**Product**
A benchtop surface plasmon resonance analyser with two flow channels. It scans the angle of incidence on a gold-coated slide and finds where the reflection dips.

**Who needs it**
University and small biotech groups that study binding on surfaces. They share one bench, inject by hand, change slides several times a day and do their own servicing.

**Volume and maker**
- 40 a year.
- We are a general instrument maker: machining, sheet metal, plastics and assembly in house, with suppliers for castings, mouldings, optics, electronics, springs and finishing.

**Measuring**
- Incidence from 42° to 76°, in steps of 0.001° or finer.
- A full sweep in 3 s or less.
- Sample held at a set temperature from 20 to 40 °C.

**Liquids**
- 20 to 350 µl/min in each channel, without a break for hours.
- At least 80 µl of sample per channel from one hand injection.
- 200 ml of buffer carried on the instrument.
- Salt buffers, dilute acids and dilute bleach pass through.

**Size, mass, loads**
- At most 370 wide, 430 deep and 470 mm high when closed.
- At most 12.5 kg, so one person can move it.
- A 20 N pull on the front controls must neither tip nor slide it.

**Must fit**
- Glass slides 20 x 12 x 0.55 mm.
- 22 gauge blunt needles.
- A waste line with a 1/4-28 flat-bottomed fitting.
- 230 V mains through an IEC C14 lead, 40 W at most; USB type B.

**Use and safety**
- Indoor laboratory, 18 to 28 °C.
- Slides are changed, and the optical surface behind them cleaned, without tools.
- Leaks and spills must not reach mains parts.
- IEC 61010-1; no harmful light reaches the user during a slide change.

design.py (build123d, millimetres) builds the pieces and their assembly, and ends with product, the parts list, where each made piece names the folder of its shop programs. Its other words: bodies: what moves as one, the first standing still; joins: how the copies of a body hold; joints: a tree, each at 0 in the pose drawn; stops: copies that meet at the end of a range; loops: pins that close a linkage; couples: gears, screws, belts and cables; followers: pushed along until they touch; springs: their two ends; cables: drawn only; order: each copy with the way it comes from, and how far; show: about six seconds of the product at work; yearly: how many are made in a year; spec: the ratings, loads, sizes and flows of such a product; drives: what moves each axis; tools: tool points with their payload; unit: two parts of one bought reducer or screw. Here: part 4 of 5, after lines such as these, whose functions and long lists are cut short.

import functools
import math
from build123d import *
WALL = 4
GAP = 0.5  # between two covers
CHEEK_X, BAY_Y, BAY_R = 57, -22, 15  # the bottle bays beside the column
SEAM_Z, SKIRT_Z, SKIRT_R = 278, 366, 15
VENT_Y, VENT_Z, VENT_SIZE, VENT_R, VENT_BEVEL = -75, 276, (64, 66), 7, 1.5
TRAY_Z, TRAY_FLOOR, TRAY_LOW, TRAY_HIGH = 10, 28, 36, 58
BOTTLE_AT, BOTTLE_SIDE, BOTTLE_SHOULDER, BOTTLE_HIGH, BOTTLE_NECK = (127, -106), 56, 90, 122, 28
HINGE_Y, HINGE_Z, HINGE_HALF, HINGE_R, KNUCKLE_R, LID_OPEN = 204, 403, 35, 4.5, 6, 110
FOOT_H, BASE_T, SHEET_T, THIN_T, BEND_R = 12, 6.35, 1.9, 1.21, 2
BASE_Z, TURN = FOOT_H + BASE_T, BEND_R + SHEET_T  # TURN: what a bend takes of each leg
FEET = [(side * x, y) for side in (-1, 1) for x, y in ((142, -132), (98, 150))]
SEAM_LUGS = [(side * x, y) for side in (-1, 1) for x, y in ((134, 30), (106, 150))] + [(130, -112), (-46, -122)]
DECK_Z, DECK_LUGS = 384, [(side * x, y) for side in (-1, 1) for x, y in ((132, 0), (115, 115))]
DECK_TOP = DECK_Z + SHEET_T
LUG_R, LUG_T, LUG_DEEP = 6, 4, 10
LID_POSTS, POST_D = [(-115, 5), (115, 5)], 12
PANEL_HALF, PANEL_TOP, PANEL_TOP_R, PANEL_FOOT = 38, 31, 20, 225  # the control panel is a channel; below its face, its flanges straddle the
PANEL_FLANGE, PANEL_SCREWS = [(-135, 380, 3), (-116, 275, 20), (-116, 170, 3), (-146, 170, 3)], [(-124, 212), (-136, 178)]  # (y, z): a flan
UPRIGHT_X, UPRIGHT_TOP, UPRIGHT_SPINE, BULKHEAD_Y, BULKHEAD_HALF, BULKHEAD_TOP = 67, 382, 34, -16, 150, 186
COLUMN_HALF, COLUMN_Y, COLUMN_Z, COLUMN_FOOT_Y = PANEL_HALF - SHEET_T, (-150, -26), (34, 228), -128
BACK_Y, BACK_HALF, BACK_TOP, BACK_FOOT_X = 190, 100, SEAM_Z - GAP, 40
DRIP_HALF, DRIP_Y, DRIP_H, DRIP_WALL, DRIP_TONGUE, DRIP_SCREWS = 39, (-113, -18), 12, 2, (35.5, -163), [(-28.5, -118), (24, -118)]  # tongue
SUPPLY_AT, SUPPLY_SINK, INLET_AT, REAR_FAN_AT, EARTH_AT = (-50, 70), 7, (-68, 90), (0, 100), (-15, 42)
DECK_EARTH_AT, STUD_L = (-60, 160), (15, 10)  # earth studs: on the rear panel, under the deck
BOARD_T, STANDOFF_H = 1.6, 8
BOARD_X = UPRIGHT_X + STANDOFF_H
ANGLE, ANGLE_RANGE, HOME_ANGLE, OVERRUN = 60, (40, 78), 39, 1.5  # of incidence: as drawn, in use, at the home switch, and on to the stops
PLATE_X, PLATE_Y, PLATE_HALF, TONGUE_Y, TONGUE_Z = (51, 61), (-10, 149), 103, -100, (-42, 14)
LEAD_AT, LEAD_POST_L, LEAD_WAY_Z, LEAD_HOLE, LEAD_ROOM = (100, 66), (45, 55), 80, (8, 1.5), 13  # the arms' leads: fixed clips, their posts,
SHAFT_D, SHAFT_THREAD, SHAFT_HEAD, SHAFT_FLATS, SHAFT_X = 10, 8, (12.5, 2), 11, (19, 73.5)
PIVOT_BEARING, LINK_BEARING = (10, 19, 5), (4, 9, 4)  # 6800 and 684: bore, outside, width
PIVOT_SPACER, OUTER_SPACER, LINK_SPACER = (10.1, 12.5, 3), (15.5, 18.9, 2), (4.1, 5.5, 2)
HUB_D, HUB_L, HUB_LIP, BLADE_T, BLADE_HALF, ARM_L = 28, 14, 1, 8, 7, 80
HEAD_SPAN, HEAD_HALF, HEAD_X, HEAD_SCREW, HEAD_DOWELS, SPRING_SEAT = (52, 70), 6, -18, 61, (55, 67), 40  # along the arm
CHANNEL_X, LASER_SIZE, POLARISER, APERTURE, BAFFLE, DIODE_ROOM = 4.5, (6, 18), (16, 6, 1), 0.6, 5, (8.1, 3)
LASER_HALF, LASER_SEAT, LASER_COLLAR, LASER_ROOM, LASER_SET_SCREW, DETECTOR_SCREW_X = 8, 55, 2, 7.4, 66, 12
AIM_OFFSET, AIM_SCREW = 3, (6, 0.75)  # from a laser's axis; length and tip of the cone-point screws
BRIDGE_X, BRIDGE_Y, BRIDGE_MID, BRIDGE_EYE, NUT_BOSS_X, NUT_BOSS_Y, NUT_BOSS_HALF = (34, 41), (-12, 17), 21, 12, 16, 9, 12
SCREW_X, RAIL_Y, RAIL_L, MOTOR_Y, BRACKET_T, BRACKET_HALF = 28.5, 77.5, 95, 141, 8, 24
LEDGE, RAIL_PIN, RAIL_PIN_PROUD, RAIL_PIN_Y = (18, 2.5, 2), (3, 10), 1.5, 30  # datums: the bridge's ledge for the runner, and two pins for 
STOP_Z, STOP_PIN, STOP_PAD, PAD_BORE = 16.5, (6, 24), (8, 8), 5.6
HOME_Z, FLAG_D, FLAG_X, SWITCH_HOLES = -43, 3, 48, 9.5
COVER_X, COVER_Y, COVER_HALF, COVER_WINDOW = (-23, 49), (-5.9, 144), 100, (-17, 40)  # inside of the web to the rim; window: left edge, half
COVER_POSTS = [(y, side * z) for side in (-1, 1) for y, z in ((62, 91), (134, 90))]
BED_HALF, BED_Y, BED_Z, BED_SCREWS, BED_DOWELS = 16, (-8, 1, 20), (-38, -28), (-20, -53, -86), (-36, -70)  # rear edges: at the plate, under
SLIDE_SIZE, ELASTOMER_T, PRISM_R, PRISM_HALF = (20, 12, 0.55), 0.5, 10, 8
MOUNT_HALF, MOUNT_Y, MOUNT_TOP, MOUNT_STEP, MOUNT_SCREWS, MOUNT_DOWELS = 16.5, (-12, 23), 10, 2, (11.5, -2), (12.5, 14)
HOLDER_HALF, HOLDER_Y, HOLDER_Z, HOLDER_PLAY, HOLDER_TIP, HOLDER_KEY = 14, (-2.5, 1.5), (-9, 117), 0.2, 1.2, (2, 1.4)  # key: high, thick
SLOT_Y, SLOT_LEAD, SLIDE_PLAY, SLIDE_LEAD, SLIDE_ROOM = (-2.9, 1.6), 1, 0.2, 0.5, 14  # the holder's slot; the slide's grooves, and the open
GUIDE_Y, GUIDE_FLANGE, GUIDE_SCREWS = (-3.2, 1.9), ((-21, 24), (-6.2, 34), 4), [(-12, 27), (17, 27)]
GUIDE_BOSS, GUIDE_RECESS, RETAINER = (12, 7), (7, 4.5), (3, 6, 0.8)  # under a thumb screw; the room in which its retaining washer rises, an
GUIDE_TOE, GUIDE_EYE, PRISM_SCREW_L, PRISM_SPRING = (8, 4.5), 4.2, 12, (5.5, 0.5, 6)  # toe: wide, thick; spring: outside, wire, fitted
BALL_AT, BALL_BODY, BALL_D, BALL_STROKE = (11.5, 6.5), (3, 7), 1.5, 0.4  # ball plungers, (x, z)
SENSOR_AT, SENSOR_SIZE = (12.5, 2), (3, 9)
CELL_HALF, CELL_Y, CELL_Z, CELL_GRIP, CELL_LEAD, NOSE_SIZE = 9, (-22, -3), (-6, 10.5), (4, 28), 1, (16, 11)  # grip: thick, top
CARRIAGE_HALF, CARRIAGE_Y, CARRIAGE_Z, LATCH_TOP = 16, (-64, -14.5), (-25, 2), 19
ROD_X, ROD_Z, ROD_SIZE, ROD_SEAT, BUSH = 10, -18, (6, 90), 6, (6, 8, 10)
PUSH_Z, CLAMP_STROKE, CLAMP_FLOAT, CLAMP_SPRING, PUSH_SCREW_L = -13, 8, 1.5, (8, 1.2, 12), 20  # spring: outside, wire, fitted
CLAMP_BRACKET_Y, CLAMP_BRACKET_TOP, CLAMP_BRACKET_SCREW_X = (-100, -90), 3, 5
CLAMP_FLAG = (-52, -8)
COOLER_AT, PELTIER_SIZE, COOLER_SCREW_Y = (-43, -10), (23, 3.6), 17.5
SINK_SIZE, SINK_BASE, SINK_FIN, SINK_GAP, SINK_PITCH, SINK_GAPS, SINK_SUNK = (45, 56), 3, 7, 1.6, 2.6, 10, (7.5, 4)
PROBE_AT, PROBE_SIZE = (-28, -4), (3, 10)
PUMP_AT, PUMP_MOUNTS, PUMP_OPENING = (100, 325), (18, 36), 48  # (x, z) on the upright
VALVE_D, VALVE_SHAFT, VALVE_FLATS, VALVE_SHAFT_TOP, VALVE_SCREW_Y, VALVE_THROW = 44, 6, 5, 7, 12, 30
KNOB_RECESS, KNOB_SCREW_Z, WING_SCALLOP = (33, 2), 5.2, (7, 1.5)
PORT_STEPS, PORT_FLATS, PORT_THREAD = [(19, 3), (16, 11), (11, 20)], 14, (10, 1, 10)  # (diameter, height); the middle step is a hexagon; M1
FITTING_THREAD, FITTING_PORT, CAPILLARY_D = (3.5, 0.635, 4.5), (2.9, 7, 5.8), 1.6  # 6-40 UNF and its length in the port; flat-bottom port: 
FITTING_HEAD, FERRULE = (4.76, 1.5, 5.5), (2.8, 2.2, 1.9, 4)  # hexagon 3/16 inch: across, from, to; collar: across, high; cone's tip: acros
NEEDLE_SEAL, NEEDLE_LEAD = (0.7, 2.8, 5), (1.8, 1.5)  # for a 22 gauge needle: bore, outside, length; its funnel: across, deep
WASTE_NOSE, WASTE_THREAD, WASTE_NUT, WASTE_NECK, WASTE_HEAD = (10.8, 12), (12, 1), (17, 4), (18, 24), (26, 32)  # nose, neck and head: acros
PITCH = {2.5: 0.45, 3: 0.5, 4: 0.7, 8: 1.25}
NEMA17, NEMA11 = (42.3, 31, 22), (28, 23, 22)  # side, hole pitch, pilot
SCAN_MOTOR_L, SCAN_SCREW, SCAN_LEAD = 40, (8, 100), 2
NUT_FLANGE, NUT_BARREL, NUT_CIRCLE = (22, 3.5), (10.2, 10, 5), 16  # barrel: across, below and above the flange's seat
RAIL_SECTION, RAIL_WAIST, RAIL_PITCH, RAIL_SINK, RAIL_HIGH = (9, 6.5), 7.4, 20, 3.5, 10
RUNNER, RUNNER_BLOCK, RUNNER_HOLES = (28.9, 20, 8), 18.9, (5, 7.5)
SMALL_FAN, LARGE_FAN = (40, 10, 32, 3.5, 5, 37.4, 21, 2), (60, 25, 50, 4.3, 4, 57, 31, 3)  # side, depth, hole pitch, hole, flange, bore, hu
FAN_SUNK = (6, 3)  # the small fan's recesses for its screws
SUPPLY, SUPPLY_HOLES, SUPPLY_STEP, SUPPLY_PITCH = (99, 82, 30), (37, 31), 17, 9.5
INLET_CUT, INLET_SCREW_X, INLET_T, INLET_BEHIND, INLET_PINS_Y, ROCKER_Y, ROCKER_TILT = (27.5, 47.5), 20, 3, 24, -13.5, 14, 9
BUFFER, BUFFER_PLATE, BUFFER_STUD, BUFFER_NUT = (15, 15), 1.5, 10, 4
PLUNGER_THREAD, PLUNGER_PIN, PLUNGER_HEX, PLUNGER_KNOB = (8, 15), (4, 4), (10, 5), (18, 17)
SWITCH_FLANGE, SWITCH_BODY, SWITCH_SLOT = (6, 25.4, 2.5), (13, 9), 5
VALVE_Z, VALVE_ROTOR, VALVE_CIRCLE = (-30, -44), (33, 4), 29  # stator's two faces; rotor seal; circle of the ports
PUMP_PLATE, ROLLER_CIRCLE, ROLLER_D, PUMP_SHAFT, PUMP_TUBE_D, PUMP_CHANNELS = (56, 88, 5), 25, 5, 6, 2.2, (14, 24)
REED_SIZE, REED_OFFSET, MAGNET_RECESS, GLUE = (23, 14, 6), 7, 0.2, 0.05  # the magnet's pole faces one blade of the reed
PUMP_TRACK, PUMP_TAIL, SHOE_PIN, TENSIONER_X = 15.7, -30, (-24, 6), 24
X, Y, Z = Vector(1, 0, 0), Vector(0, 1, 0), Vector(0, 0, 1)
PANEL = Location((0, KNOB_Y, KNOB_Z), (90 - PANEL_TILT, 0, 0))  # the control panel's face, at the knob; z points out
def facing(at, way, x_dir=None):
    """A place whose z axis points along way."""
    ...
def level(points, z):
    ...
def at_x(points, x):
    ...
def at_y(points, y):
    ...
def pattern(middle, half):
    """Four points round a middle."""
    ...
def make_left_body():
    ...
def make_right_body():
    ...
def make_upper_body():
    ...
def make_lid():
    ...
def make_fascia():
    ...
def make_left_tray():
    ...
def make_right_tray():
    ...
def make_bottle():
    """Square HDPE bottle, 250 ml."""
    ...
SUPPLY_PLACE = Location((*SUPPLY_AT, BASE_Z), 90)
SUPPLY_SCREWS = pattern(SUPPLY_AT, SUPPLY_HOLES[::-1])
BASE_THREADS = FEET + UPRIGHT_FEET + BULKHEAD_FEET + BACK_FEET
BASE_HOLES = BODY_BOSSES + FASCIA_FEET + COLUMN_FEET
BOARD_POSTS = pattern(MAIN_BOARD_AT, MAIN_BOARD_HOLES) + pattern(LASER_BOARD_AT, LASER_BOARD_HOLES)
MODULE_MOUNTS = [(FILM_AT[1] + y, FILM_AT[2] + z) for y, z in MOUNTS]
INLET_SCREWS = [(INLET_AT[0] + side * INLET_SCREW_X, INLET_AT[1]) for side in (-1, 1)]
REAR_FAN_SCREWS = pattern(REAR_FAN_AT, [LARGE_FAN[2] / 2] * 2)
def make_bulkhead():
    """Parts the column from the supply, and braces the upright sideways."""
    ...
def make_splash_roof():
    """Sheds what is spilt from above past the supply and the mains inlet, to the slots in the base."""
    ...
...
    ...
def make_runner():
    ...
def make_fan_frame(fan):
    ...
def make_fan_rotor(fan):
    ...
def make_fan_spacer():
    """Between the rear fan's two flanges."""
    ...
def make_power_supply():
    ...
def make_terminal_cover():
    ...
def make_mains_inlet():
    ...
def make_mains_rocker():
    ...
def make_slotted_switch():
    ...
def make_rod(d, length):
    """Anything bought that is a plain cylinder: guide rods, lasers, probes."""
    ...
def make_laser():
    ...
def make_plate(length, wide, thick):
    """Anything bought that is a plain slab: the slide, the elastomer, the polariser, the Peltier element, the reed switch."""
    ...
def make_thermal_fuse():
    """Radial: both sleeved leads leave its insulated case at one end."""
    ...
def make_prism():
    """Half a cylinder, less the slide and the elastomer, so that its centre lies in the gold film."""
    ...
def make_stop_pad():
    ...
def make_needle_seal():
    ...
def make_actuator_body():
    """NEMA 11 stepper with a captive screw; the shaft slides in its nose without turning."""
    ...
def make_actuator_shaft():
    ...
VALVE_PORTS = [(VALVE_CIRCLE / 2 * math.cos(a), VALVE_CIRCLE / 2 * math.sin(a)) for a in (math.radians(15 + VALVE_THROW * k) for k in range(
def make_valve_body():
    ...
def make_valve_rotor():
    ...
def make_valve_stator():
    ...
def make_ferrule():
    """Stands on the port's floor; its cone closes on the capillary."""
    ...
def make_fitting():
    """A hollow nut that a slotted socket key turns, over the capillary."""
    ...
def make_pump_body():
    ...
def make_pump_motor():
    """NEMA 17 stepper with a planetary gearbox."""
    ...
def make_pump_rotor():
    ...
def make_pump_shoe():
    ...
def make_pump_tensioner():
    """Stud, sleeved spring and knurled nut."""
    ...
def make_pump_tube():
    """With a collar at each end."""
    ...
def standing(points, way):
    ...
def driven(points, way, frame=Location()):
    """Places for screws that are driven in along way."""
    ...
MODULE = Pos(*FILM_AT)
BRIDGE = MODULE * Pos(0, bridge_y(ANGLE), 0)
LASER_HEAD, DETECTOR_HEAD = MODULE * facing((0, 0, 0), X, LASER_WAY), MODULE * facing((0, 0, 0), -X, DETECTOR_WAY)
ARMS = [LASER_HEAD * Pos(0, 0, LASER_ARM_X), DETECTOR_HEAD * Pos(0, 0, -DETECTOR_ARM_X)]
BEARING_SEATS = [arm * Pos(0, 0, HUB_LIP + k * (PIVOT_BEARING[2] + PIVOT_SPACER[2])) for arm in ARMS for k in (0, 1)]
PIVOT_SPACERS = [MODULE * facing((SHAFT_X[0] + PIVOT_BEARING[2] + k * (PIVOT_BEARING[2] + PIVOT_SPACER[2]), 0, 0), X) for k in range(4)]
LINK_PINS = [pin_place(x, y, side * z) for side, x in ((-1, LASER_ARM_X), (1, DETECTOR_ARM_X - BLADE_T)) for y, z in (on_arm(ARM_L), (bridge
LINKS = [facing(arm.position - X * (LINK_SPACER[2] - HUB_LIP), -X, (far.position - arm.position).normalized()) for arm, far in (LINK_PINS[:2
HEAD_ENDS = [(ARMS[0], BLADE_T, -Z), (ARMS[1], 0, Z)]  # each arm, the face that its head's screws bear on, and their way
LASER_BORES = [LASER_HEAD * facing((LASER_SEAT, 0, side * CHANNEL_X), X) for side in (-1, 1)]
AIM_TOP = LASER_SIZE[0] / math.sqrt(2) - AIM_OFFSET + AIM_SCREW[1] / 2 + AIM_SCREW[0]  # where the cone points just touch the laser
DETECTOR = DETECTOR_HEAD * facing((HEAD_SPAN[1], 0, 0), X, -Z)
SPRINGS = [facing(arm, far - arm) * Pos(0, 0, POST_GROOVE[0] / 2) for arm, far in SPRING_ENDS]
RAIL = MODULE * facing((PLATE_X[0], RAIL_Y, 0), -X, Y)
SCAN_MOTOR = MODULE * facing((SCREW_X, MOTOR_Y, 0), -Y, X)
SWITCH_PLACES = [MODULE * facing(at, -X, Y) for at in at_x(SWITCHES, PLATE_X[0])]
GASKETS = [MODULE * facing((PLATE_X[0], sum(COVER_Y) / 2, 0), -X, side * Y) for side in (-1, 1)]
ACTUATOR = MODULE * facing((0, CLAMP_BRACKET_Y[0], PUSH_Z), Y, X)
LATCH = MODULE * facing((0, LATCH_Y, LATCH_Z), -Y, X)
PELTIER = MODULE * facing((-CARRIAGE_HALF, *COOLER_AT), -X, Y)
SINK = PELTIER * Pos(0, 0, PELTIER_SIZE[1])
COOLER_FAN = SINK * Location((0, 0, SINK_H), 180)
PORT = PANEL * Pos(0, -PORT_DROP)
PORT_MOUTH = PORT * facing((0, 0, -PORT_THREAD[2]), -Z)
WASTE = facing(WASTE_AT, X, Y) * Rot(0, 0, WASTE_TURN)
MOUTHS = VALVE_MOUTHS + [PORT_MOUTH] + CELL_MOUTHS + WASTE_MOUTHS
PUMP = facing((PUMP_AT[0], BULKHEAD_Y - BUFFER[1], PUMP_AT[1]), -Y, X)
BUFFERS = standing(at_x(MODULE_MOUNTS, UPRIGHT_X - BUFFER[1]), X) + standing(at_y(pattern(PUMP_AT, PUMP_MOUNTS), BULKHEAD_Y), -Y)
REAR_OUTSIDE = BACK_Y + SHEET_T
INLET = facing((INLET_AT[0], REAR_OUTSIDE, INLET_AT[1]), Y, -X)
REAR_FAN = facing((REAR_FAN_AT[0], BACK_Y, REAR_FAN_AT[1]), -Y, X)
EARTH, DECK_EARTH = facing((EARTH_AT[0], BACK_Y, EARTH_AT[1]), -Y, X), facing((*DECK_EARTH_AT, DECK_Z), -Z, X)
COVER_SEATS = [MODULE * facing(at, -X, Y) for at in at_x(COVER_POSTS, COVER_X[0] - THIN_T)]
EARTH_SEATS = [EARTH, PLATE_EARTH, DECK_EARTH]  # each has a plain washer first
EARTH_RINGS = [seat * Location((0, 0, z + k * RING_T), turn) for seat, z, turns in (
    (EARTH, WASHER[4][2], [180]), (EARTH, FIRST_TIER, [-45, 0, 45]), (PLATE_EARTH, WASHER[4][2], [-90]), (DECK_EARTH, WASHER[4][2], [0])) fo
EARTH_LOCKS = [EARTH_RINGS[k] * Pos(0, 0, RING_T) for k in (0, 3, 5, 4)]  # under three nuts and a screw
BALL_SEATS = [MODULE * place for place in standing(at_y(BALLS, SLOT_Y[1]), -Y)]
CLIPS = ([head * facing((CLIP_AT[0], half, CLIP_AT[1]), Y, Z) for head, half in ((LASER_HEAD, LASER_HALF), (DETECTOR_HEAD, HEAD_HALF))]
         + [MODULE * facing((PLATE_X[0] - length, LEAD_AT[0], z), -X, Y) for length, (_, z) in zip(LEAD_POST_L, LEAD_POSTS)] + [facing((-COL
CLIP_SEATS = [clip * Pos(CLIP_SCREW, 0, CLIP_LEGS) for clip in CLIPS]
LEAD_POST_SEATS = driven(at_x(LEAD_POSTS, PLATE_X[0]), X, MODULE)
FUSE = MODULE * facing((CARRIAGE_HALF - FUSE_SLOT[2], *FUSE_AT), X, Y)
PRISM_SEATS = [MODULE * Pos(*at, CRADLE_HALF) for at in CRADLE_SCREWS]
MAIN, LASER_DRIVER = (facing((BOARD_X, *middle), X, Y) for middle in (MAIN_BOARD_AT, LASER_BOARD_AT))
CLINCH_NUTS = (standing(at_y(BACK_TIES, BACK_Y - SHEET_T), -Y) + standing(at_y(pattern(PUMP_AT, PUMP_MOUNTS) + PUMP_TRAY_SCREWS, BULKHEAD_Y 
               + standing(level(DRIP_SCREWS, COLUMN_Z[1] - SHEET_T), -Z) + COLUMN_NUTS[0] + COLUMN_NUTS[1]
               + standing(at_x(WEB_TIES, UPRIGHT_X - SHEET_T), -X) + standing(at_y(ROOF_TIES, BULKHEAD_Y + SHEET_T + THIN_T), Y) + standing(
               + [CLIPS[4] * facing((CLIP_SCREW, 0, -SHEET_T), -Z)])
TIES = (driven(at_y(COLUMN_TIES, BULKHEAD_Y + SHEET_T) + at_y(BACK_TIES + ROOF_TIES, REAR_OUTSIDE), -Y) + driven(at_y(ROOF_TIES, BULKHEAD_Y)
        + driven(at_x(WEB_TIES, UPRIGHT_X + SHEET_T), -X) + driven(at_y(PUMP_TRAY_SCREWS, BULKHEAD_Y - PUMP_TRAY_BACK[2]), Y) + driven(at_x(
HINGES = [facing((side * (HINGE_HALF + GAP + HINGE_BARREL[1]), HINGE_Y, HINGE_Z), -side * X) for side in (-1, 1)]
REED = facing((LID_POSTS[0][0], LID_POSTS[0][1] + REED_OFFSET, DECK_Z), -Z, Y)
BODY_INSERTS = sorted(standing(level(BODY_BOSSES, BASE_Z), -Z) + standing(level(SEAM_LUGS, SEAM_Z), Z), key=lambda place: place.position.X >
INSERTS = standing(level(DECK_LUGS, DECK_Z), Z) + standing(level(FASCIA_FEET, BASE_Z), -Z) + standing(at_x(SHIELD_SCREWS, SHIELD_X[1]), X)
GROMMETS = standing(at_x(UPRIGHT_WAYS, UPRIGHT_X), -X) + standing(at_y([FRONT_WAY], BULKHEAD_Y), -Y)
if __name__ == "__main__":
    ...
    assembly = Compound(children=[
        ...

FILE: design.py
        Location() * make_bulkhead(),  # Bulkhead-1
        Location() * make_column_frame(),  # Column frame-1
        Location() * make_column_side(),  # Column side-1
        Location() * make_rear_panel(),  # Rear panel-1
        *[place * make_clinch_nut(4) for place in CLINCH_NUTS],  # Clinch nut
        *[place * make_grommet() for place in GROMMETS],  # Grommet
        *[place * make_cap_screw(4, 8) for place in driven(level(BASE_THREADS[len(FEET):], BASE_Z + SHEET_T), -Z)],  # Frame screw
        *[place * make_button_screw(4, 8) for place in TIES],  # Tie screw
        Location() * make_splash_roof(),  # Splash roof-1
        Location() * make_drip_tray(),  # Drip tray-1
        *[place * make_cap_screw(4, 16) for place in driven(level(DRIP_SCREWS, COLUMN_Z[1] + DRIP_H - 1), -Z)],  # Drip tray screw
        SUPPLY_PLACE * make_power_supply(),  # Power supply-1
        SUPPLY_PLACE * make_terminal_cover(),  # Terminal cover-1
        *[place * make_countersunk_screw(8) for place in driven(level(SUPPLY_SCREWS, FOOT_H + (SUPPLY_SINK - SUNK_HEAD[0]) / 2), Z)],  # Supply screw
        INLET * make_mains_inlet(),  # Mains inlet-1
        INLET * Location((0, ROCKER_Y, INLET_T - 1), (0, -ROCKER_TILT, 0)) * make_mains_rocker(),  # Mains rocker-1
        *[place * make_clinch_nut(3) for place in standing(at_y(INLET_SCREWS, BACK_Y), -Y)],  # Inlet nut
        *[place * make_countersunk_screw(8) for place in driven(at_y(INLET_SCREWS, REAR_OUTSIDE + INLET_T), -Y)],  # Inlet screw
        REAR_FAN * make_fan_frame(LARGE_FAN),  # Rear fan frame-1
        REAR_FAN * make_fan_rotor(LARGE_FAN),  # Rear fan rotor-1
        *[place * make_button_screw(4, 35) for place in driven(at_y(REAR_FAN_SCREWS, REAR_OUTSIDE), -Y)],  # Rear fan screw
        *[facing(at, -Y) * make_fan_spacer() for at in at_y(REAR_FAN_SCREWS, BACK_Y - LARGE_FAN[4])],  # Rear fan spacer
        *[facing(at, -Y) * make_lock_nut(4) for at in at_y(REAR_FAN_SCREWS, BACK_Y - LARGE_FAN[1])],  # Rear fan nut
        EARTH * Pos(0, 0, -SHEET_T) * make_earth_stud(STUD_L[0]),  # Earth stud-1
        DECK_EARTH * Pos(0, 0, -SHEET_T) * make_earth_stud(STUD_L[1]),  # Deck stud-1
        *[seat * make_washer(4) for seat in EARTH_SEATS],  # Earth washer
        *[place * make_ring_terminal() for place in EARTH_RINGS],  # Ring terminal
        *[place * make_terminal_sleeve() for place in EARTH_RINGS],  # Terminal sleeve
        *[place * make_lock_washer() for place in EARTH_LOCKS],  # Lock washer
        *[place * Pos(0, 0, LOCK_WASHER[2]) * make_nut(4, *NUT[4]) for place in EARTH_LOCKS[:3]],  # Earth nut
        EARTH_LOCKS[3] * Pos(0, 0, LOCK_WASHER[2]) * make_cap_screw(4, 12),  # Earth screw-1
        *[place * make_clinch_standoff() for place in standing(at_x(BOARD_POSTS, UPRIGHT_X), X)],  # Board standoff
        MAIN * make_main_board(),  # Main board-1
        LASER_DRIVER * make_laser_board(),  # Laser board-1
        *[place * make_cap_screw(3, 6) for place in driven(at_x(BOARD_POSTS, BOARD_X + BOARD_T), -X)],  # Board screw
        *[place * make_buffer_stud() for place in BUFFERS],  # Buffer stud
        *[place * make_buffer_rubber() for place in BUFFERS],  # Buffer rubber
        *[place * make_buffer_cap() for place in BUFFERS],  # Buffer cap
        *[place * make_button_screw(4, 5) for place in driven(at_x(MODULE_MOUNTS, UPRIGHT_X + SHEET_T), -X)],  # Module screw

        MODULE * make_optical_plate(),  # Optical plate-1
        MODULE * facing((SHAFT_X[0], 0, 0), X) * make_pivot_shaft(),  # Pivot shaft-1
        MODULE * facing((PLATE_X[1], 0, 0), X) * make_washer(8),  # Pivot washer-1
        MODULE * facing((PLATE_X[1] + WASHER[8][2], 0, 0), X) * make_lock_nut(8),  # Pivot nut-1
        *[place * make_arm() for place in ARMS],  # Arm
        *[place * make_inner_ring(PIVOT_BEARING) for place in BEARING_SEATS],  # Pivot inner ring
        *[place * make_outer_ring(PIVOT_BEARING) for place in BEARING_SEATS],  # Pivot outer ring
        *[place * make_pivot_spacer() for place in PIVOT_SPACERS],  # Pivot spacer
        *[seat * Pos(0, 0, PIVOT_BEARING[2]) * make_outer_spacer() for seat in BEARING_SEATS[::2]],  # Outer spacer
        *[seat * Pos(0, 0, PIVOT_BEARING[2] + OUTER_SPACER[2]) * make_wave_washer() for seat in BEARING_SEATS[::2]],  # Wave washer
        LASER_HEAD * make_laser_head(),  # Laser head-1
        DETECTOR_HEAD * make_detector_head(),  # Detector head-1
        *[arm * facing((HEAD_SCREW, 0, z), -way) * make_cap_screw(4, 14) for arm, z, way in HEAD_ENDS],  # Head screw
        *[arm * facing((u, 0, z), way) * Pos(0, 0, 2) * make_dowel(3, 12) for arm, z, way in HEAD_ENDS for u in HEAD_DOWELS],  # Head dowel
        LASER_HEAD * facing((HEAD_SPAN[0], 0, 0), X, Z) * make_plate(*POLARISER),  # Polariser-1
        *[bore * make_laser() for bore in LASER_BORES],  # Laser
        *[LASER_HEAD * facing((LASER_SET_SCREW, -side * LASER_HALF, side * CHANNEL_X), -side * Y) * make_set_screw(5) for side in (-1, 1)],  # Laser set screw
        *[LASER_HEAD * facing(at, side * Y) * make_aiming_screw() for side in (-1, 1) for at in aiming_screws(side, AIM_TOP)],  # Aiming screw
        DETECTOR * make_detector_board(),  # Detector board-1
        *[DETECTOR * Pos(side * DETECTOR_SCREW_X, 0, BOARD_T) * make_cap_screw(3, 6) for side in (-1, 1)],  # Detector screw
        *[place * make_lead_clip() for place in CLIPS],  # Lead clip
        *[seat * make_washer(4) for seat in CLIP_SEATS],  # Clip washer
        *[seat * Pos(0, 0, WASHER[4][2]) * make_button_screw(4, 10) for seat in CLIP_SEATS],  # Clip screw
        LEAD_POST_SEATS[0] * make_lead_post(LEAD_POST_L[0]),  # Short lead post-1
        LEAD_POST_SEATS[1] * make_lead_post(LEAD_POST_L[1]),  # Long lead post-1
        *[MODULE * place * make_lead_grommet() for place in standing(at_x(LEAD_WAYS, PLATE_X[0]), -X)],  # Lead grommet
        *[place * make_link() for place in LINKS],  # Link
        *[pin * make_link_spacer() for pin in LINK_PINS],  # Link spacer
        *[pin * Pos(0, 0, LINK_SPACER[2]) * make_inner_ring(LINK_BEARING) for pin in LINK_PINS],  # Link inner ring
        *[pin * Pos(0, 0, LINK_SPACER[2]) * make_outer_ring(LINK_BEARING) for pin in LINK_PINS],  # Link outer ring
        *[pin * make_shoulder_screw(6) for pin in LINK_PINS],  # Link screw
        *[MODULE * place * make_dowel(*RAIL_PIN) for place in standing(at_x(RAIL_PINS, PLATE_X[0] - RAIL_PIN_PROUD), X)],  # Rail pin
        RAIL * make_rail(),  # Rail-1
        RAIL * Pos(bridge_y(ANGLE) - RAIL_Y, 0) * make_runner(),  # Runner-1
        *[place * make_cap_screw(3, 8) for place in driven(at_x(RAIL_HOLES, PLATE_X[0] - RAIL_SECTION[1] + RAIL_SINK), X, MODULE)],  # Rail screw
        BRIDGE * make_bridge(),  # Bridge-1
        *[place * make_cap_screw(3, 6) for place in driven(at_x(pattern((0, 0), RUNNER_HOLES), BRIDGE_X[0] + 3.5), X, BRIDGE)],  # Bridge screw
        BRIDGE * facing((FLAG_X, 0, HOME_Z), -X) * make_dowel(FLAG_D, 12),  # Home flag-1
        BRIDGE * facing((SCREW_X, BRIDGE_Y[1], 0), Y, X) * make_scan_nut(),  # Scan nut-1
        *[place * make_cap_screw(3, 10) for place in driven(at_y(NUT_SCREWS, BRIDGE_Y[1] + NUT_FLANGE[1]), -Y, BRIDGE)],  # Nut screw
        MODULE * make_motor_bracket(),  # Motor bracket-1
        SCAN_MOTOR * make_scan_motor_caps(),  # Scan motor caps-1
        SCAN_MOTOR * make_scan_motor_stator(),  # Scan motor stator-1
        SCAN_MOTOR * make_scan_screw(),  # Scan screw-1
        *[place * make_cap_screw(3, 8) for place in driven(at_y(MOTOR_SCREWS, MOTOR_Y - BRACKET_T + 3.5), Y, MODULE)],  # Motor screw
        *[place * make_cap_screw(4, 12) for place in driven(at_x(BRACKET_SCREWS + BED_TIES, PLATE_X[1] - 4.4), -X, MODULE)],  # Plate screw
        *[MODULE * place * make_dowel(3, 12) for place in standing(at_x(BRACKET_DOWELS + BED_PINS, PLATE_X[0] - 5), X)],  # Plate dowel
        *[MODULE * place * make_dowel(*STOP_PIN) for place in standing(at_x(STOPS, BRIDGE_X[0] + 1), X)],  # Stop pin
        *[MODULE * place * make_stop_pad() for place in standing(at_x(STOPS, BRIDGE_X[0] + 1), X)],  # Stop pad
        *[place * make_short_spring_post() for place in [ARMS[0] * Pos(SPRING_SEAT, 0, BLADE_T)] + driven(at_x(ANCHORS, PLATE_X[0]), X, MODULE)],  # Short spring post
        ARMS[1] * facing((SPRING_SEAT, 0, 0), -Z) * make_long_spring_post(),  # Long spring post-1
        *[place * make_arm_spring() for place in SPRINGS],  # Arm spring
        *[place * make_slotted_switch() for place in SWITCH_PLACES],  # Slotted switch

        *[place * make_cap_screw(3, 8) for place in driven(at_x(SWITCH_SCREWS, PLATE_X[0] - SWITCH_FLANGE[2]), X, MODULE)],  # Switch screw
        *[place * make_cover_post() for place in driven(at_x(COVER_POSTS, PLATE_X[0]), X, MODULE)],  # Cover post
        *[place * make_cover_gasket() for place in GASKETS],  # Cover gasket
        MODULE * make_optical_cover(),  # Optical cover-1
        *[seat * make_button_screw(4, 8) for seat in COVER_SEATS],  # Cover screw
        *[MODULE * place * make_clinch_nut(3) for place in standing(level(GUIDE_SCREWS, COVER_HALF - THIN_T), -Z)],  # Guide nut
        MODULE * make_holder_guide(),  # Holder guide-1
        *[place * make_thumb_screw() for place in driven(level(GUIDE_SCREWS, COVER_HALF + GUIDE_BOSS[1]), -Z, MODULE)],  # Guide screw
        *[MODULE * Pos(*at, COVER_HALF + GAP) * make_retainer() for at in GUIDE_SCREWS],  # Guide washer

        MODULE * make_cell_bed(),  # Cell bed-1
        MODULE * make_prism_mount(),  # Prism mount-1
        *[MODULE * Pos(*at, BED_Z[1] - 7) * make_dowel(3, 12) for at in MOUNT_PINS],  # Mount dowel
        *[place * make_cap_screw(3, 12) for place in driven(level(MOUNT_TIES + CLAMP_TIES, BED_Z[0] + 3.4), Z, MODULE)],  # Bed screw
        MODULE * make_prism_holder(),  # Prism holder-1
        *[seat * make_shoulder_screw(PRISM_SCREW_L) for seat in PRISM_SEATS],  # Prism screw
        *[seat * make_prism_spring() for seat in PRISM_SEATS],  # Prism spring
        MODULE * make_prism(),  # Prism-1
        MODULE * facing((0, PRISM_Y, 0), -Y, X) * make_plate(2 * PRISM_HALF, 2 * PRISM_HALF, ELASTOMER_T),  # Prism elastomer-1
        MODULE * facing((SENSOR_AT[0], MOUNT_Y[0], SENSOR_AT[1]), Y) * make_rod(*SENSOR_SIZE),  # Holder sensor-1
        *[seat * make_ball_plunger() for seat in BALL_SEATS],  # Ball plunger
        *[seat * Pos(0, 0, SLOT_Y[1] - HOLDER_Y[1] - BALL_STROKE) * make_plunger_ball() for seat in BALL_SEATS],  # Plunger ball
        MODULE * make_slide_holder(),  # Slide holder-1
        MODULE * facing((0, 0, 0), Y, X) * make_plate(*SLIDE_SIZE),  # Sensor slide-1
        MODULE * make_clamp_bracket(),  # Clamp bracket-1
        ACTUATOR * make_actuator_body(),  # Clamp motor-1
        ACTUATOR * make_actuator_shaft(),  # Clamp shaft-1
        *[place * make_cap_screw(2.5, 12) for place in driven(at_y(ACTUATOR_SCREWS, CLAMP_BRACKET_Y[1] - GAP), -Y, MODULE)],  # Clamp motor screw
        *[MODULE * place * make_rod(*ROD_SIZE) for place in standing(at_y(RODS, CLAMP_BRACKET_Y[1] - ROD_SEAT), Y)],  # Guide rod
        MODULE * make_cell_carriage(),  # Cell carriage-1
        *[MODULE * place * make_bush() for place in standing(at_y(RODS, CARRIAGE_Y[0]) + at_y(RODS, CARRIAGE_Y[1] - BUSH[2]), Y)],  # Guide bush
        MODULE * facing((0, PUSH_Y, PUSH_Z), Y) * make_clamp_spring(),  # Clamp spring-1
        MODULE * facing((0, PUSH_Y, PUSH_Z), Y) * make_shoulder_screw(PUSH_SCREW_L),  # Push screw-1
        MODULE * facing((FLAG_X, *CLAMP_FLAG), -X) * make_dowel(FLAG_D, 40),  # Clamp flag-1
        *[MODULE * Pos(*at, CELL_Z[0] - 5) * make_dowel(3, 12) for at in CELL_PINS],  # Cell pin
        LATCH * make_plunger_body(),  # Latch body-1
        LATCH * make_plunger_pin(),  # Latch pin-1
        MODULE * make_flow_cell(),  # Flow cell-1
        MODULE * make_cell_seal(),  # Cell seal-1
        PELTIER * make_plate(PELTIER_SIZE[0], *PELTIER_SIZE),  # Peltier element-1
        SINK * make_heat_sink(),  # Heat sink-1
        *[SINK * Pos(side * COOLER_SCREW_Y, 0, SINK_H - SINK_SUNK[1]) * make_washer(3) for side in (-1, 1)],  # Sink washer
        *[SINK * Pos(side * COOLER_SCREW_Y, 0, SINK_H - SINK_SUNK[1] + WASHER[3][2]) * make_cap_screw(3, 16) for side in (-1, 1)],  # Sink screw
        COOLER_FAN * make_fan_frame(SMALL_FAN),  # Cooler fan frame-1
        COOLER_FAN * make_fan_rotor(SMALL_FAN),  # Cooler fan rotor-1
        *[COOLER_FAN * Pos(*at, SMALL_FAN[1] - FAN_SUNK[1]) * make_button_screw(3, 12) for at in SINK_FAN_SCREWS],  # Cooler fan screw
        MODULE * facing((CARRIAGE_HALF, *PROBE_AT), -X) * make_rod(*PROBE_SIZE),  # Thermistor-1
        SINK * facing(SINK_PROBE, -Y) * Pos(0, 0, -2) * make_rod(*PROBE_SIZE),  # Thermistor-2
        FUSE * make_thermal_fuse(),  # Thermal fuse-1

        PANEL * make_control_panel(),  # Control panel-1
        *[place * make_cap_screw(4, 8) for side in (1, -1) for place in driven(at_x(PANEL_SCREWS, side * PANEL_HALF), -side * X)],  # Panel screw
        Location() * make_drip_shield(),  # Drip shield-1
        PANEL * make_valve_body(),  # Valve body-1
        PANEL * make_valve_rotor(),  # Valve rotor-1
        PANEL * make_valve_stator(),  # Valve stator-1
        *[PANEL * Pos(0, side * VALVE_SCREW_Y) * make_button_screw(3, 6) for side in (-1, 1)],  # Valve screw
        PANEL * make_injector_knob(),  # Injector knob-1
        *[PANEL * facing((0, side * (VALVE_FLATS / 2 + 8), KNOB_SCREW_Z), side * Y) * make_set_screw(8) for side in (-1, 1)],  # Knob set screw
        PORT * make_needle_port(),  # Needle port-1
        PORT_MOUTH * Pos(0, 0, -FITTING_PORT[1] - NEEDLE_SEAL[2]) * make_needle_seal(),  # Needle seal-1
        PORT * facing((0, 0, -SHEET_T), -Z) * make_nut(PORT_THREAD[0], 14, 3),  # Port nut-1
        *[mouth * Pos(0, 0, -FITTING_PORT[1]) * make_ferrule() for mouth in MOUTHS],  # Ferrule
        *[mouth * make_fitting() for mouth in MOUTHS],  # Fitting
        Location() * make_pump_tray(),  # Pump tray-1
        PUMP * make_pump_body(),  # Pump body-1
        PUMP * make_pump_motor(),  # Pump motor-1
        PUMP * make_pump_rotor(),  # Pump rotor-1
        *[PUMP * Pos(0, 0, z) * make_pump_shoe() for z in PUMP_CHANNELS],  # Pump shoe
        *[PUMP * facing((TENSIONER_X, -2, z), Y) * make_pump_tensioner() for z in PUMP_CHANNELS],  # Pump tensioner
        *[PUMP * Pos(0, 0, z) * make_pump_tube() for z in PUMP_CHANNELS],  # Pump tube
        *[PUMP * Pos(*at, PUMP_PLATE[2]) * make_cap_screw(4, 8) for at in pattern((0, 0), PUMP_MOUNTS)],  # Pump screw
        WASTE * make_waste_outlet(),  # Waste outlet-1
        WASTE * facing((0, 0, WASTE_SEAT - SHEET_T), -Z) * make_nut(WASTE_THREAD[0], *WASTE_NUT),  # Waste nut-1

        Location() * make_left_body(),  # Left body-1
        Location() * make_right_body(),  # Right body-1
        Location() * make_upper_body(),  # Upper body-1
        Location() * make_lid(),  # Lid-1
        Location() * make_fascia(),  # Fascia-1
        Location() * make_left_tray(),  # Left tray-1
        Location() * make_right_tray(),  # Right tray-1
        facing((WALL + GLUE - CHEEK_X, VENT_Y, VENT_Z), X, Y) * make_vent_mesh(),  # Vent mesh-1
        *[place * make_insert(4, 4) for place in BODY_INSERTS],  # Body insert
        *[place * make_insert(4, 8) for place in INSERTS],  # Insert
        *[place * make_button_screw(4, 12) for place in driven(level(BASE_HOLES, FOOT_H), Z)],  # Base screw
        *[place * make_cap_screw(4, 8) for place in driven(level(SEAM_LUGS, SEAM_Z + LUG_T), -Z)],  # Seam screw
        Location() * make_deck(),  # Deck-1
        *[place * make_button_screw(4, 8) for place in driven(level(DECK_LUGS, DECK_TOP), -Z)],  # Deck screw
        REED * make_plate(*REED_SIZE),  # Lid switch-1
        Pos(*LID_POSTS[0], DECK_TOP + MAGNET_RECESS) * make_magnet(),  # Lid magnet-1
        *[place * make_hinge_barrel() for place in HINGES],  # Hinge barrel
        *[place * make_hinge_pin() for place in HINGES],  # Hinge pin
        Pos(*BOTTLE_AT, TRAY_FLOOR) * make_bottle(),  # Bottle-1
    ])


# ---- The product
def xyz(at):
    return list(at.position if isinstance(at, (Location, Axis)) else Vector(at))


def each(name, *numbers):
    """Copies of a piece: the first so many, or those from one number to another."""
    first, last = (1, *numbers)[-2:]
    return [f"{name}-{k}" for k in range(first, last + 1)]


def ones(*names):
    return [f"{name}-1" for name in names]


def made(name, material, finish, **more):
    return {name: {"folder": name.lower().replace(" ", "_"), "material": material, "finish": finish, **more}}


def standard(size, *names):
    return {name: {"bought": size} for name in names}


def bought(unit, *parts):
    """Each part: name, material, finish, grams and any threads."""
    return {name: {"bought": unit, "material": material, "finish": finish, "grams": grams, **({"threads": threads[0]} if threads else {})} for name, material, finish, grams, *threads in parts}


def threads(d, points, z, male=False, pitch=None):
    return [{"male": male, "d": d, "pitch": pitch or PITCH[d], "from": [x, y, z[0]], "to": [x, y, z[1]]} for x, y in points]


def joined(copies, host, how):
    return [[copy, host, how] for copy in copies]


def put(copies, way, travel):
    return {"put": [copies] if isinstance(copies, str) else copies, "from": xyz(way), "travel": travel}


def first(*copies):
    return {"put": list(copies)}


def group(name, *steps):
    return {"group": name, "steps": list(steps)}


def joint(name, kind, on, moves, at, axis, limits=None, **more):
    return {"name": name, "type": kind, "on": on, "moves": moves, "at": xyz(at), "axis": xyz(axis), **({"range": list(limits)} if limits else {}), **more}


SHEET, BAR, STAINLESS, NYLON, ACETAL = "aluminium 5052-H32", "aluminium 6061-T6", "stainless steel 303", "PA12", "acetal (POM)"
TITANIUM, LAMINATE, PVC = "titanium grade 2", "phenolic laminate", "PVC"
GREY, ANODISED, MIDDLE = "#48484a paint", "black anodised", [(0, 0)]
OUT, ACROSS = Plane(PANEL).z_dir, Plane(LASER_HEAD).y_dir
SCAN_STOPS = [bridge_y(angle) - bridge_y(ANGLE) for angle in reversed(ANGLE_STOPS)]
SCAN_ENDS = [bridge_y(angle) - bridge_y(ANGLE) for angle in reversed(ANGLE_RANGE)]
ARM_RANGE = [angle - ANGLE for angle in ANGLE_STOPS]
CARRIAGE_OPEN = CLAMP_FLOAT - CLAMP_STROKE
OPENED = {"lid": LID_OPEN, "clamp": -CLAMP_STROKE}

PIECES = {
    **made("Left body", NYLON, GREY), **made("Right body", NYLON, GREY), **made("Upper body", NYLON, GREY),
    **made("Lid", NYLON, "white paint"), **made("Fascia", NYLON, "#f57814 paint"),
    **made("Left tray", NYLON, "black paint"), **made("Right tray", NYLON, "black paint"), **made("Slide holder", "resin", "black plastic"),
    **made("Base plate", SHEET, "black paint"), **made("Control panel", SHEET, "black paint"), **made("Vent mesh", SHEET, "black paint"), **made("Optical cover", SHEET, ANODISED),
    **{k: v for name in ("Upright", "Bulkhead", "Column frame", "Column side", "Rear panel", "Deck", "Splash roof") for k, v in made(name, SHEET, "aluminium").items()},
    **{k: v for name in ("Optical plate", "Arm", "Link", "Bridge", "Laser head", "Detector head", "Motor bracket", "Cell bed", "Prism mount", "Clamp bracket", "Cell carriage")
       for k, v in made(name, BAR, ANODISED).items()},
    **{k: v for name in ("Pivot shaft", "Pivot spacer", "Outer spacer", "Link spacer", "Short spring post", "Long spring post") for k, v in made(name, STAINLESS, "stainless steel").items()},
    **{k: v for name in ("Main board", "Laser board", "Detector board") for k, v in made(name, "FR4", "green").items()},
    **made("Arm spring", "spring steel", "steel"), **made("Clamp spring", "spring steel", "steel"), **made("Prism spring", "spring steel", "steel"), **made("Cover gasket", "foam", "black foam"),
    **made("Heat sink", BAR, "aluminium"), **made("Flow cell", TITANIUM, "titanium"), **made("Cell seal", "silicone", "clear"),
    **made("Prism holder", LAMINATE, "black plastic"), **made("Holder guide", "resin", "black plastic"),
    **{k: v for name in ("Drip tray", "Drip shield", "Pump tray") for k, v in made(name, NYLON, "white paint").items()},
    **made("Injector knob", BAR, ANODISED), **made("Needle port", ACETAL, "black plastic"), **made("Waste outlet", PVC, "black plastic"),
    **standard("ISO4762 M2.5x12", "Clamp motor screw"), **standard("ISO4762 M3x6", "Board screw", "Detector screw", "Bridge screw"),
    **standard("ISO4762 M3x8", "Rail screw", "Motor screw", "Switch screw"), **standard("ISO4762 M3x10", "Nut screw"), **standard("ISO4762 M3x12", "Bed screw"),
    **standard("ISO4762 M3x16", "Sink screw"), **standard("ISO7380 M4x10", "Clip screw"), **standard("ISO4762 M4x8", "Foot screw", "Frame screw", "Panel screw", "Pump screw", "Seam screw"),
    **standard("ISO4762 M4x14", "Head screw"), **standard("ISO4762 M4x16", "Drip tray screw"),
    **standard("ISO4762 M4x12", "Plate screw", "Earth screw"), **standard("ISO7380 M4x12", "Base screw"), **standard("ISO7380 M4x35", "Rear fan screw"), **standard("ISO10511 M4", "Rear fan nut"),
    **standard("ISO7380 M3x6 A2", "Valve screw"), **standard("ISO7380 M3x12", "Cooler fan screw"), **standard("ISO7380 M4x5", "Module screw"),
    **standard("ISO7380 M4x8", "Tie screw", "Cover screw", "Deck screw"), **standard("ISO10642 M3x8", "Supply screw", "Inlet screw"),
    **standard("ISO4026 M3x5", "Laser set screw"), **standard("ISO4026 M3x8", "Knob set screw"), **standard("ISO4032 M4", "Earth nut"), **standard("ISO7040 M8", "Pivot nut"),
    **standard("ISO7089 M4", "Earth washer", "Clip washer"), **standard("ISO7089 M8", "Pivot washer"), **standard("NYLON M3", "Sink washer"),
    **standard("ISO2338 3x12", "Head dowel", "Plate dowel", "Mount dowel", "Home flag"),
    **standard("ISO2338 3x40", "Clamp flag"), **standard("ISO2338 6x24", "Stop pin"), **standard("INSERT M4x8", "Insert"), **standard("ISO2338 3x10", "Rail pin"),
    **standard("INSERT M4x4", "Body insert"), **standard("STUD M4x15", "Earth stud"), **standard("STUD M4x10", "Deck stud"),
    **standard("CLINCH M4", "Clinch nut"), **standard("CLINCH M3", "Inlet nut", "Guide nut"), **standard("STANDOFF M3x8", "Board standoff"),
    **standard("BEARING 6800", "Pivot inner ring", "Pivot outer ring"), **standard("BEARING 684", "Link inner ring", "Link outer ring"), **standard("MAGNET 6x3", "Lid magnet"),
    **bought("stainless dowel pin 3 m6 x 12", ("Cell pin", STAINLESS, "stainless steel", 0.7)),
    **bought("torque hinge insert 0.45 N m, knurled barrel 7 x 16, knurled pin 4", ("Hinge barrel", "zinc steel", "zinc steel", 3.2), ("Hinge pin", "hardened steel", "zinc steel", 3)),
    **bought("set screw with cone point ISO 4027 M3 x 6", ("Aiming screw", "alloy steel 12.9", "blackened steel", 0.2, threads(3, MIDDLE, (0, 1.5 - AIM_SCREW[1] / 2 - AIM_SCREW[0]), True))),
    **bought("rubber foot 20 x 12, screw hole M4, 9 kg", ("Foot", "rubber", "black rubber", 3.4), ("Foot washer", "zinc steel", "zinc steel", 0.6)),
    **bought("rubber grommet for a 20 mm hole, 20 x 15, 2 mm panel", ("Grommet", "rubber", "black rubber", 2)),
    **bought("rubber buffer mount 15 x 15 M4, stud 10 mm and tapped hole", ("Buffer stud", "zinc steel", "zinc steel", 2.9, threads(4, MIDDLE, (0, -BUFFER_STUD), True)),
             ("Buffer rubber", "rubber", "black rubber", 2.4), ("Buffer cap", "zinc steel", "zinc steel", 2.3, threads(4, MIDDLE, (BUFFER[1], BUFFER[1] - BUFFER_NUT)))),
    **bought("enclosed power supply 24 V 50 W, 2.2 A, 99 x 82 x 30", ("Power supply", "aluminium", "aluminium", 230, threads(3, pattern((0, 0), SUPPLY_HOLES), (0, 2))), ("Terminal cover", "PC", "clear", 1.5)),
    **bought("IEC appliance inlet with switch and fuse, C14, 10 A, screwed", ("Mains inlet", "PA6", "black plastic", 28), ("Mains rocker", "PC", "red plastic", 1.5)),
    **bought("axial fan 60 x 60 x 25 with brushless motor, 24 V 2 W, 38 m3/h", ("Rear fan frame", "PBT-GF30", "black plastic", 38), ("Rear fan rotor", "PBT-GF30", "dark grey plastic", 26)),
    **bought("axial fan 40 x 40 x 10 with brushless motor, 24 V 1.2 W, 11 m3/h", ("Cooler fan frame", "PBT-GF30", "black plastic", 10), ("Cooler fan rotor", "PBT-GF30", "dark grey plastic", 7)),
    **bought("nylon spacer 4.3 x 7 x 17", ("Rear fan spacer", "PA6", "white plastic", 0.5)),
    **bought("crimp ring terminal M4, red, 0.5-1.5 mm2", ("Ring terminal", "copper", "tin", 0.6), ("Terminal sleeve", "PVC", "red plastic", 0.1)),
    **bought("spring lock washer M4, DIN 127 B, 4.1 x 7.6 x 0.9", ("Lock washer", "zinc steel", "zinc steel", 0.2)),
    **bought("nylon P-clip 3 mm, 10 wide, M4, black", ("Lead clip", "PA6", "black plastic", 0.5)),
    **bought("rubber grommet for an 8 mm hole, 8 x 5, 1.5 mm panel", ("Lead grommet", "rubber", "black rubber", 0.4)),
    **{k: v for name, length, grams in zip(("Short lead post", "Long lead post"), LEAD_POST_L, (16.2, 19.8))
       for k, v in bought(f"male-female hexagon standoff M4 x {length} + 8, 7 across flats, brass",
                          (name, "brass", "nickel", grams, threads(4, MIDDLE, (0, -8), True) + threads(4, MIDDLE, (length, length - 8)))).items()},
    **bought("knurled thumb screw M3 x 10, with collar, head 12 x 7.5", ("Guide screw", STAINLESS, "stainless steel", 3.7, threads(3, MIDDLE, (0, -10), True))),
    **bought("nylon retaining washer for M3, 6 x 0.8", ("Guide washer", "PA6", "white plastic", 0.02)),
    **bought("shoulder screw 4 x 12, M3, 12.9", ("Prism screw", "alloy steel 12.9", "blackened steel", 2.3, threads(3, MIDDLE, (-1.5, -7), True))),
    **bought("ball plunger M3 x 7, slot, stainless, 1.5 to 3 N", ("Ball plunger", STAINLESS, "stainless steel", 0.3, threads(3, MIDDLE, (-BALL_BODY[1], 0), True)),
             ("Plunger ball", "stainless steel 420", "stainless steel", 0.014)),
    **bought("wave spring washer for bearing 626, 18.6 x 15.3 x 0.25, 25 N", ("Wave washer", "spring steel", "bright steel", 0.2)),
    **bought("shoulder screw 4 x 6, M3, 12.9", ("Link screw", "alloy steel 12.9", "blackened steel", 1.7, threads(3, MIDDLE, (-1.5, -7), True))),
    **bought("shoulder screw 4 x 20, M3, 12.9", ("Push screw", "alloy steel 12.9", "blackened steel", 3.1, threads(3, MIDDLE, (-1.5, -7), True))),
    **bought("hexagon standoff M4 x 74, male and female", ("Cover post", "brass", "nickel", 26, threads(4, MIDDLE, (0, -8), True) + threads(4, MIDDLE, (74, 64)))),
    **bought("profile rail and carriage miniature 9, standard, 95 long, 1.86 kN", ("Rail", "bearing steel", "ground steel", 36),
             ("Runner", "bearing steel", "ground steel", 16, threads(3, pattern((0, 0), RUNNER_HOLES), (RAIL_HIGH, RAIL_HIGH - 3)))),
    **bought("NEMA 17 stepper motor 1.7 A with lead screw Tr8 x 2 x 100 and flanged nut", ("Scan motor caps", "die-cast aluminium", "aluminium", 54, threads(3, pattern((0, 0), [NEMA17[1] / 2] * 2), (0, -4.5))),
             ("Scan motor stator", "laminated steel", "black paint", 220), ("Scan screw", "stainless steel 304", "steel", 35, threads(8, MIDDLE, (3, SCAN_SCREW[1]), True, SCAN_LEAD)),
             ("Scan nut", "brass", "brass", 14, threads(8, MIDDLE, (-NUT_BARREL[1], NUT_BARREL[2]), False, SCAN_LEAD))),
    **bought("captive linear actuator, stepper motor NEMA 11, 0.7 A, stroke 12, 90 N", ("Clamp motor", "steel", "black paint", 115, threads(2.5, pattern((0, 0), [NEMA11[1] / 2] * 2), (0, -3))),
             ("Clamp shaft", "stainless steel 304", "steel", 12, threads(3, MIDDLE, (PUSH_Y - CLAMP_BRACKET_Y[0], PUSH_Y - CLAMP_BRACKET_Y[0] - 8)))),
    **bought("hardened ground stainless shaft 6 h6 x 90", ("Guide rod", "hardened stainless steel 420", "ground steel", 20)),
    **bought("wrapped composite bush 6 x 8 x 10", ("Guide bush", "steel strip with bronze and PTFE lining", "tin", 1.7)),
    **bought("index plunger M8x1, pin 4, travel 4, with rest position", ("Latch body", "zinc steel", "zinc steel", 6, threads(8, MIDDLE, (-1, -PLUNGER_THREAD[1]), True, 1)), ("Latch pin", "steel", "black plastic", 6)),
    **bought("rubber sleeve 5.6 x 8 x 8, 90 Shore A", ("Stop pad", "rubber", "black rubber", 0.3)),
    **bought("slotted optical switch 5 V, slot 5, with leads", ("Slotted switch", "PC", "black plastic", 2)),
    **bought("reflective optical sensor 5 V, 3 x 9, with leads", ("Holder sensor", "PC", "black plastic", 0.3)),
    **bought("reed switch 23 x 14 x 6, self-adhesive, with leads", ("Lid switch", "ABS", "white plastic", 3)),
    **bought("laser diode module 670 nm 1 mW, 6 x 18, focusable, with monitor photodiode and constant-power regulator, 3.3 V 40 mA, isolated case, with leads", ("Laser", "brass", "brass", 3)),
    **bought("linear glass polariser 16 x 6 x 1, axis along the short side", ("Polariser", "glass", "dark grey glass", 0.2)),
    **bought("half-cylinder prism R10 x 16, BK7", ("Prism", "glass", "clear", 5.5)),
    **bought("optical coupling elastomer 16 x 16 x 0.5, index 1.52", ("Prism elastomer", "silicone", "clear", 0.1)),
    **bought("gold-coated glass slide 20 x 12 x 0.55", ("Sensor slide", "glass", "gold", 0.3)),
    **bought("Peltier element 23 x 23 x 3.6, 15 V 2 A, with leads", ("Peltier element", "ceramic", "white ceramic", 8)),
    **bought("NTC thermistor probe 10k, 3 x 10, with leads", ("Thermistor", "stainless steel 304", "steel", 0.5)),
    **bought("radial thermal fuse 76 C 2 A, insulated case 5.8 x 5.8 x 2.3, with two sleeved leads", ("Thermal fuse", "bakelite", "black plastic", 0.3)),
    **bought("manual injection valve, 12 ports, 2 positions, PEEK, with reed switch",
             ("Valve body", "aluminium", ANODISED, 110, threads(3, [(0, -VALVE_SCREW_Y), (0, VALVE_SCREW_Y)], (-SHEET_T, -SHEET_T - 6))), ("Valve rotor", "stainless steel 316", "steel", 20),
             ("Valve stator", "PEEK", "#c9b79a plastic", 35, threads(FITTING_THREAD[0], VALVE_PORTS, (VALVE_Z[1], VALVE_Z[1] + FITTING_PORT[2]), False, FITTING_THREAD[1]))),
    **bought("tube nut 6-40 for 1/16 inch capillary, hexagon 3/16 inch, PEEK",
             ("Fitting", "PEEK", "#c9b79a plastic", 0.15, threads(FITTING_THREAD[0], MIDDLE, (FITTING_HEAD[1], -FITTING_THREAD[2]), True, FITTING_THREAD[1]))),
    **bought("flat-bottom ferrule for 1/16 inch capillary, 2.8 x 4, PEEK", ("Ferrule", "PEEK", "#c9b79a plastic", 0.02)),
    **bought("PTFE needle seal 0.7 x 2.8 x 5, with funnel, for 22 gauge", ("Needle seal", "PTFE", "white plastic", 0.1)),
    **bought("peristaltic pump, 2 channels, 8 rollers, with stepper motor 1.2 A and 5:1 planetary gearbox", ("Pump body", "aluminium", "aluminium", 95), ("Pump motor", "steel", "black paint", 450),
             ("Pump rotor", "stainless steel 304", "steel", 70), ("Pump shoe", ACETAL, "white plastic", 6), ("Pump tensioner", "stainless steel 304", "steel", 5), ("Pump tube", "silicone", "clear", 0.5)),
    **bought("thin panel nut M10x1, hexagon 14, 3 thick, brass", ("Port nut", "brass", "nickel", 2.5, threads(PORT_THREAD[0], MIDDLE, (0, 3), False, PORT_THREAD[1]))),
    **bought("thin panel nut M12x1, hexagon 17, 4 thick, brass", ("Waste nut", "brass", "nickel", 5, threads(WASTE_THREAD[0], MIDDLE, (0, WASTE_NUT[1]), False, WASTE_THREAD[1]))),
    **bought("square HDPE bottle 250 ml", ("Bottle", "HDPE", "white plastic", 35)),
}
for name in ("Grommet", "Lead grommet", "Lead clip", "Buffer rubber", "Wave washer"):
    PIECES[name]["flexible"] = True
PIECES["Pump tube"]["tube"] = PUMP_TUBE_D


def arm_parts(k):
    """What the laser arm (1) and the detector arm (2) both carry."""
    return ([f"{name}-{k}" for name in ("Arm", "Outer spacer", "Wave washer", "Head screw", "Lead clip", "Clip washer", "Clip screw")] + each("Pivot outer ring", 2 * k - 1, 2 * k) + each("Head dowel", 2 * k - 1, 2 * k)
            + link_pin(2 * k - 1))


def link_pin(k):
    return [f"{name}-{k}" for name in ("Link screw", "Link spacer", "Link inner ring")]


def arm_steps(k, hub):
    """Bearings into an arm whose hub points along hub."""
    inner = k + (k == 1) * 2 - (k == 2)
    return [first(f"Arm-{k}"), put([f"Pivot inner ring-{2 * k - 1}", f"Pivot outer ring-{2 * k - 1}"], hub, 15), put([f"Pivot spacer-{inner}", f"Outer spacer-{k}"], hub, 10),
            put(f"Wave washer-{k}", hub, 10), put([f"Pivot inner ring-{2 * k}", f"Pivot outer ring-{2 * k}"], hub, 10), put(each("Head dowel", 2 * k - 1, 2 * k), -X, 10)]


def link_steps(k):
    return group(f"link {k}", first(f"Link-{k}"), *[put([f"Link inner ring-{end}", f"Link outer ring-{end}"], -X, 6) for end in (2 * k - 1, 2 * k)])


def buffer(k):
    return [f"Buffer {part}-{k}" for part in ("stud", "rubber", "cap")]

def clip_steps(k):
    return [put(f"{name}-{k}", Plane(CLIPS[k - 1]).z_dir, 12) for name in ("Lead clip", "Clip washer", "Clip screw")]


def column_nuts(number, side):
    """Six clinch nuts in a wall of the column, from a number on."""
    return [put(each("Clinch nut", number + 2 * k, number + 2 * k + 1), way, 5) for k, way in enumerate((-Y, Z, -side * X))]


def earth_rings(way, *numbers):
    return [put([f"Ring terminal-{k}", f"Terminal sleeve-{k}"], way, 15) for k in numbers]


def earth_nut(way, k):
    return [put(f"Lock washer-{k}", way, 15), put(f"Earth nut-{k}", way, 15)]


BODIES = {
    "frame": ["Base plate-1"],
    "bridge": ones("Bridge", "Runner", "Scan nut", "Home flag") + each("Bridge screw", 4) + each("Nut screw", 4) + link_pin(2) + link_pin(4),
    "scan screw": ["Scan screw-1"],
    "laser arm": arm_parts(1) + ones("Laser head", "Short spring post", "Polariser") + each("Laser", 2) + each("Laser set screw", 2) + each("Aiming screw", 4),
    "detector arm": arm_parts(2) + ones("Detector head", "Long spring post", "Detector board") + each("Detector screw", 2),
    "laser link": ["Link-1"] + each("Link outer ring", 2),
    "detector link": ["Link-2"] + each("Link outer ring", 3, 4),
    "pusher": ones("Clamp shaft", "Push screw"),
    "carriage": (ones("Cell carriage", "Clamp flag", "Latch body", "Peltier element", "Heat sink", "Cooler fan frame", "Thermal fuse") + each("Guide bush", 4) + each("Cell pin", 2)
                 + each("Sink washer", 2) + each("Sink screw", 2) + each("Cooler fan screw", 4) + each("Thermistor", 2)),
    "latch": ["Latch pin-1"],
    "cell": ones("Flow cell", "Cell seal") + each("Ferrule", 14, 17) + each("Fitting", 14, 17),
    "holder": ones("Slide holder", "Sensor slide"),
    "injector": ones("Valve rotor", "Injector knob") + each("Knob set screw", 2),
    "pump rotor": ["Pump rotor-1"],
    "cooler fan": ["Cooler fan rotor-1"],
    "rear fan": ["Rear fan rotor-1"],
    "rocker": ["Mains rocker-1"],
    "lid": ones("Lid", "Lid magnet") + each("Hinge pin", 2),
}

# Bearings and spring posts are bonded with retaining compound; the Peltier element, thermistors and thermal fuse with thermal adhesive.
# Screws in the optics, on the pump and in the knob, the latch and the ball plungers take thread locker, which isn't listed
JOINS = [
    *joined(each("Clinch nut", 8) + each("Board standoff", 8), "Upright-1", "press"), *joined(each("Clinch nut", 9, 16), "Column frame-1", "press"),
    *joined(each("Clinch nut", 17, 22), "Column side-1", "press"), ["Clinch nut-29", "Control panel-1", "press"], *joined(each("Insert", 7, 8), "Drip shield-1", "press"),
    *joined(each("Clinch nut", 23, 24), "Bulkhead-1", "press"), *joined(each("Clinch nut", 25, 28), "Splash roof-1", "press"), *joined(each("Guide nut", 2), "Optical cover-1", "press"),
    *joined(each("Inlet nut", 2) + ["Earth stud-1"], "Rear panel-1", "press"), ["Deck stud-1", "Deck-1", "press"], *joined(each("Grommet", 4), "Upright-1", "snap"),
    *joined(each("Body insert", 6), "Left body-1", "press"), *joined(each("Body insert", 7, 12), "Right body-1", "press"), *joined(each("Insert", 4) + each("Hinge barrel", 2), "Upper body-1", "press"),
    *joined(each("Hinge pin", 2), "Lid-1", "press"), *joined(each("Insert", 5, 6), "Fascia-1", "press"), ["Vent mesh-1", "Upper body-1", "glue"],
    ["Lid switch-1", "Deck-1", "glue"], ["Lid magnet-1", "Lid-1", "glue"], *joined(ones("Left tray", "Right tray"), "Base plate-1", "rests"), ["Bottle-1", "Right tray-1", "rests"],
    *joined(each("Plate dowel", 4) + each("Rail pin", 2) + each("Stop pin", 2), "Optical plate-1", "press"), *joined(each("Short spring post", 2, 3) + each("Cover gasket", 2), "Optical plate-1", "glue"),
    *[[f"Stop pad-{k}", f"Stop pin-{k}", "press"] for k in (1, 2)],
    *joined(each("Head dowel", 2), "Arm-1", "press"), *joined(each("Head dowel", 3, 4), "Arm-2", "press"),
    *joined(ones("Pivot outer ring", "Short spring post"), "Arm-1", "glue"), *joined(["Pivot outer ring-3", "Long spring post-1"], "Arm-2", "glue"),
    *joined(each("Link outer ring", 2), "Link-1", "glue"), *joined(each("Link outer ring", 3, 4), "Link-2", "glue"),
    ["Polariser-1", "Laser head-1", "glue"], *joined(each("Lead grommet", 2), "Optical plate-1", "snap"), *[[f"Guide washer-{k}", f"Guide screw-{k}", "press"] for k in (1, 2)],
    ["Home flag-1", "Bridge-1", "press"], *joined(each("Mount dowel", 2), "Cell bed-1", "press"),
    ["Holder sensor-1", "Prism mount-1", "glue"], ["Prism-1", "Prism holder-1", "glue"], ["Prism elastomer-1", "Prism-1", "glue"], *joined(each("Guide rod", 2), "Clamp bracket-1", "press"),
    *joined(each("Guide bush", 4) + each("Cell pin", 2) + ["Clamp flag-1"], "Cell carriage-1", "press"), *joined(ones("Thermistor", "Thermal fuse"), "Cell carriage-1", "glue"),
    ["Thermistor-2", "Heat sink-1", "glue"], ["Peltier element-1", "Cell carriage-1", "glue"], ["Cell seal-1", "Flow cell-1", "overmould"], ["Sensor slide-1", "Slide holder-1", "rests"],
]
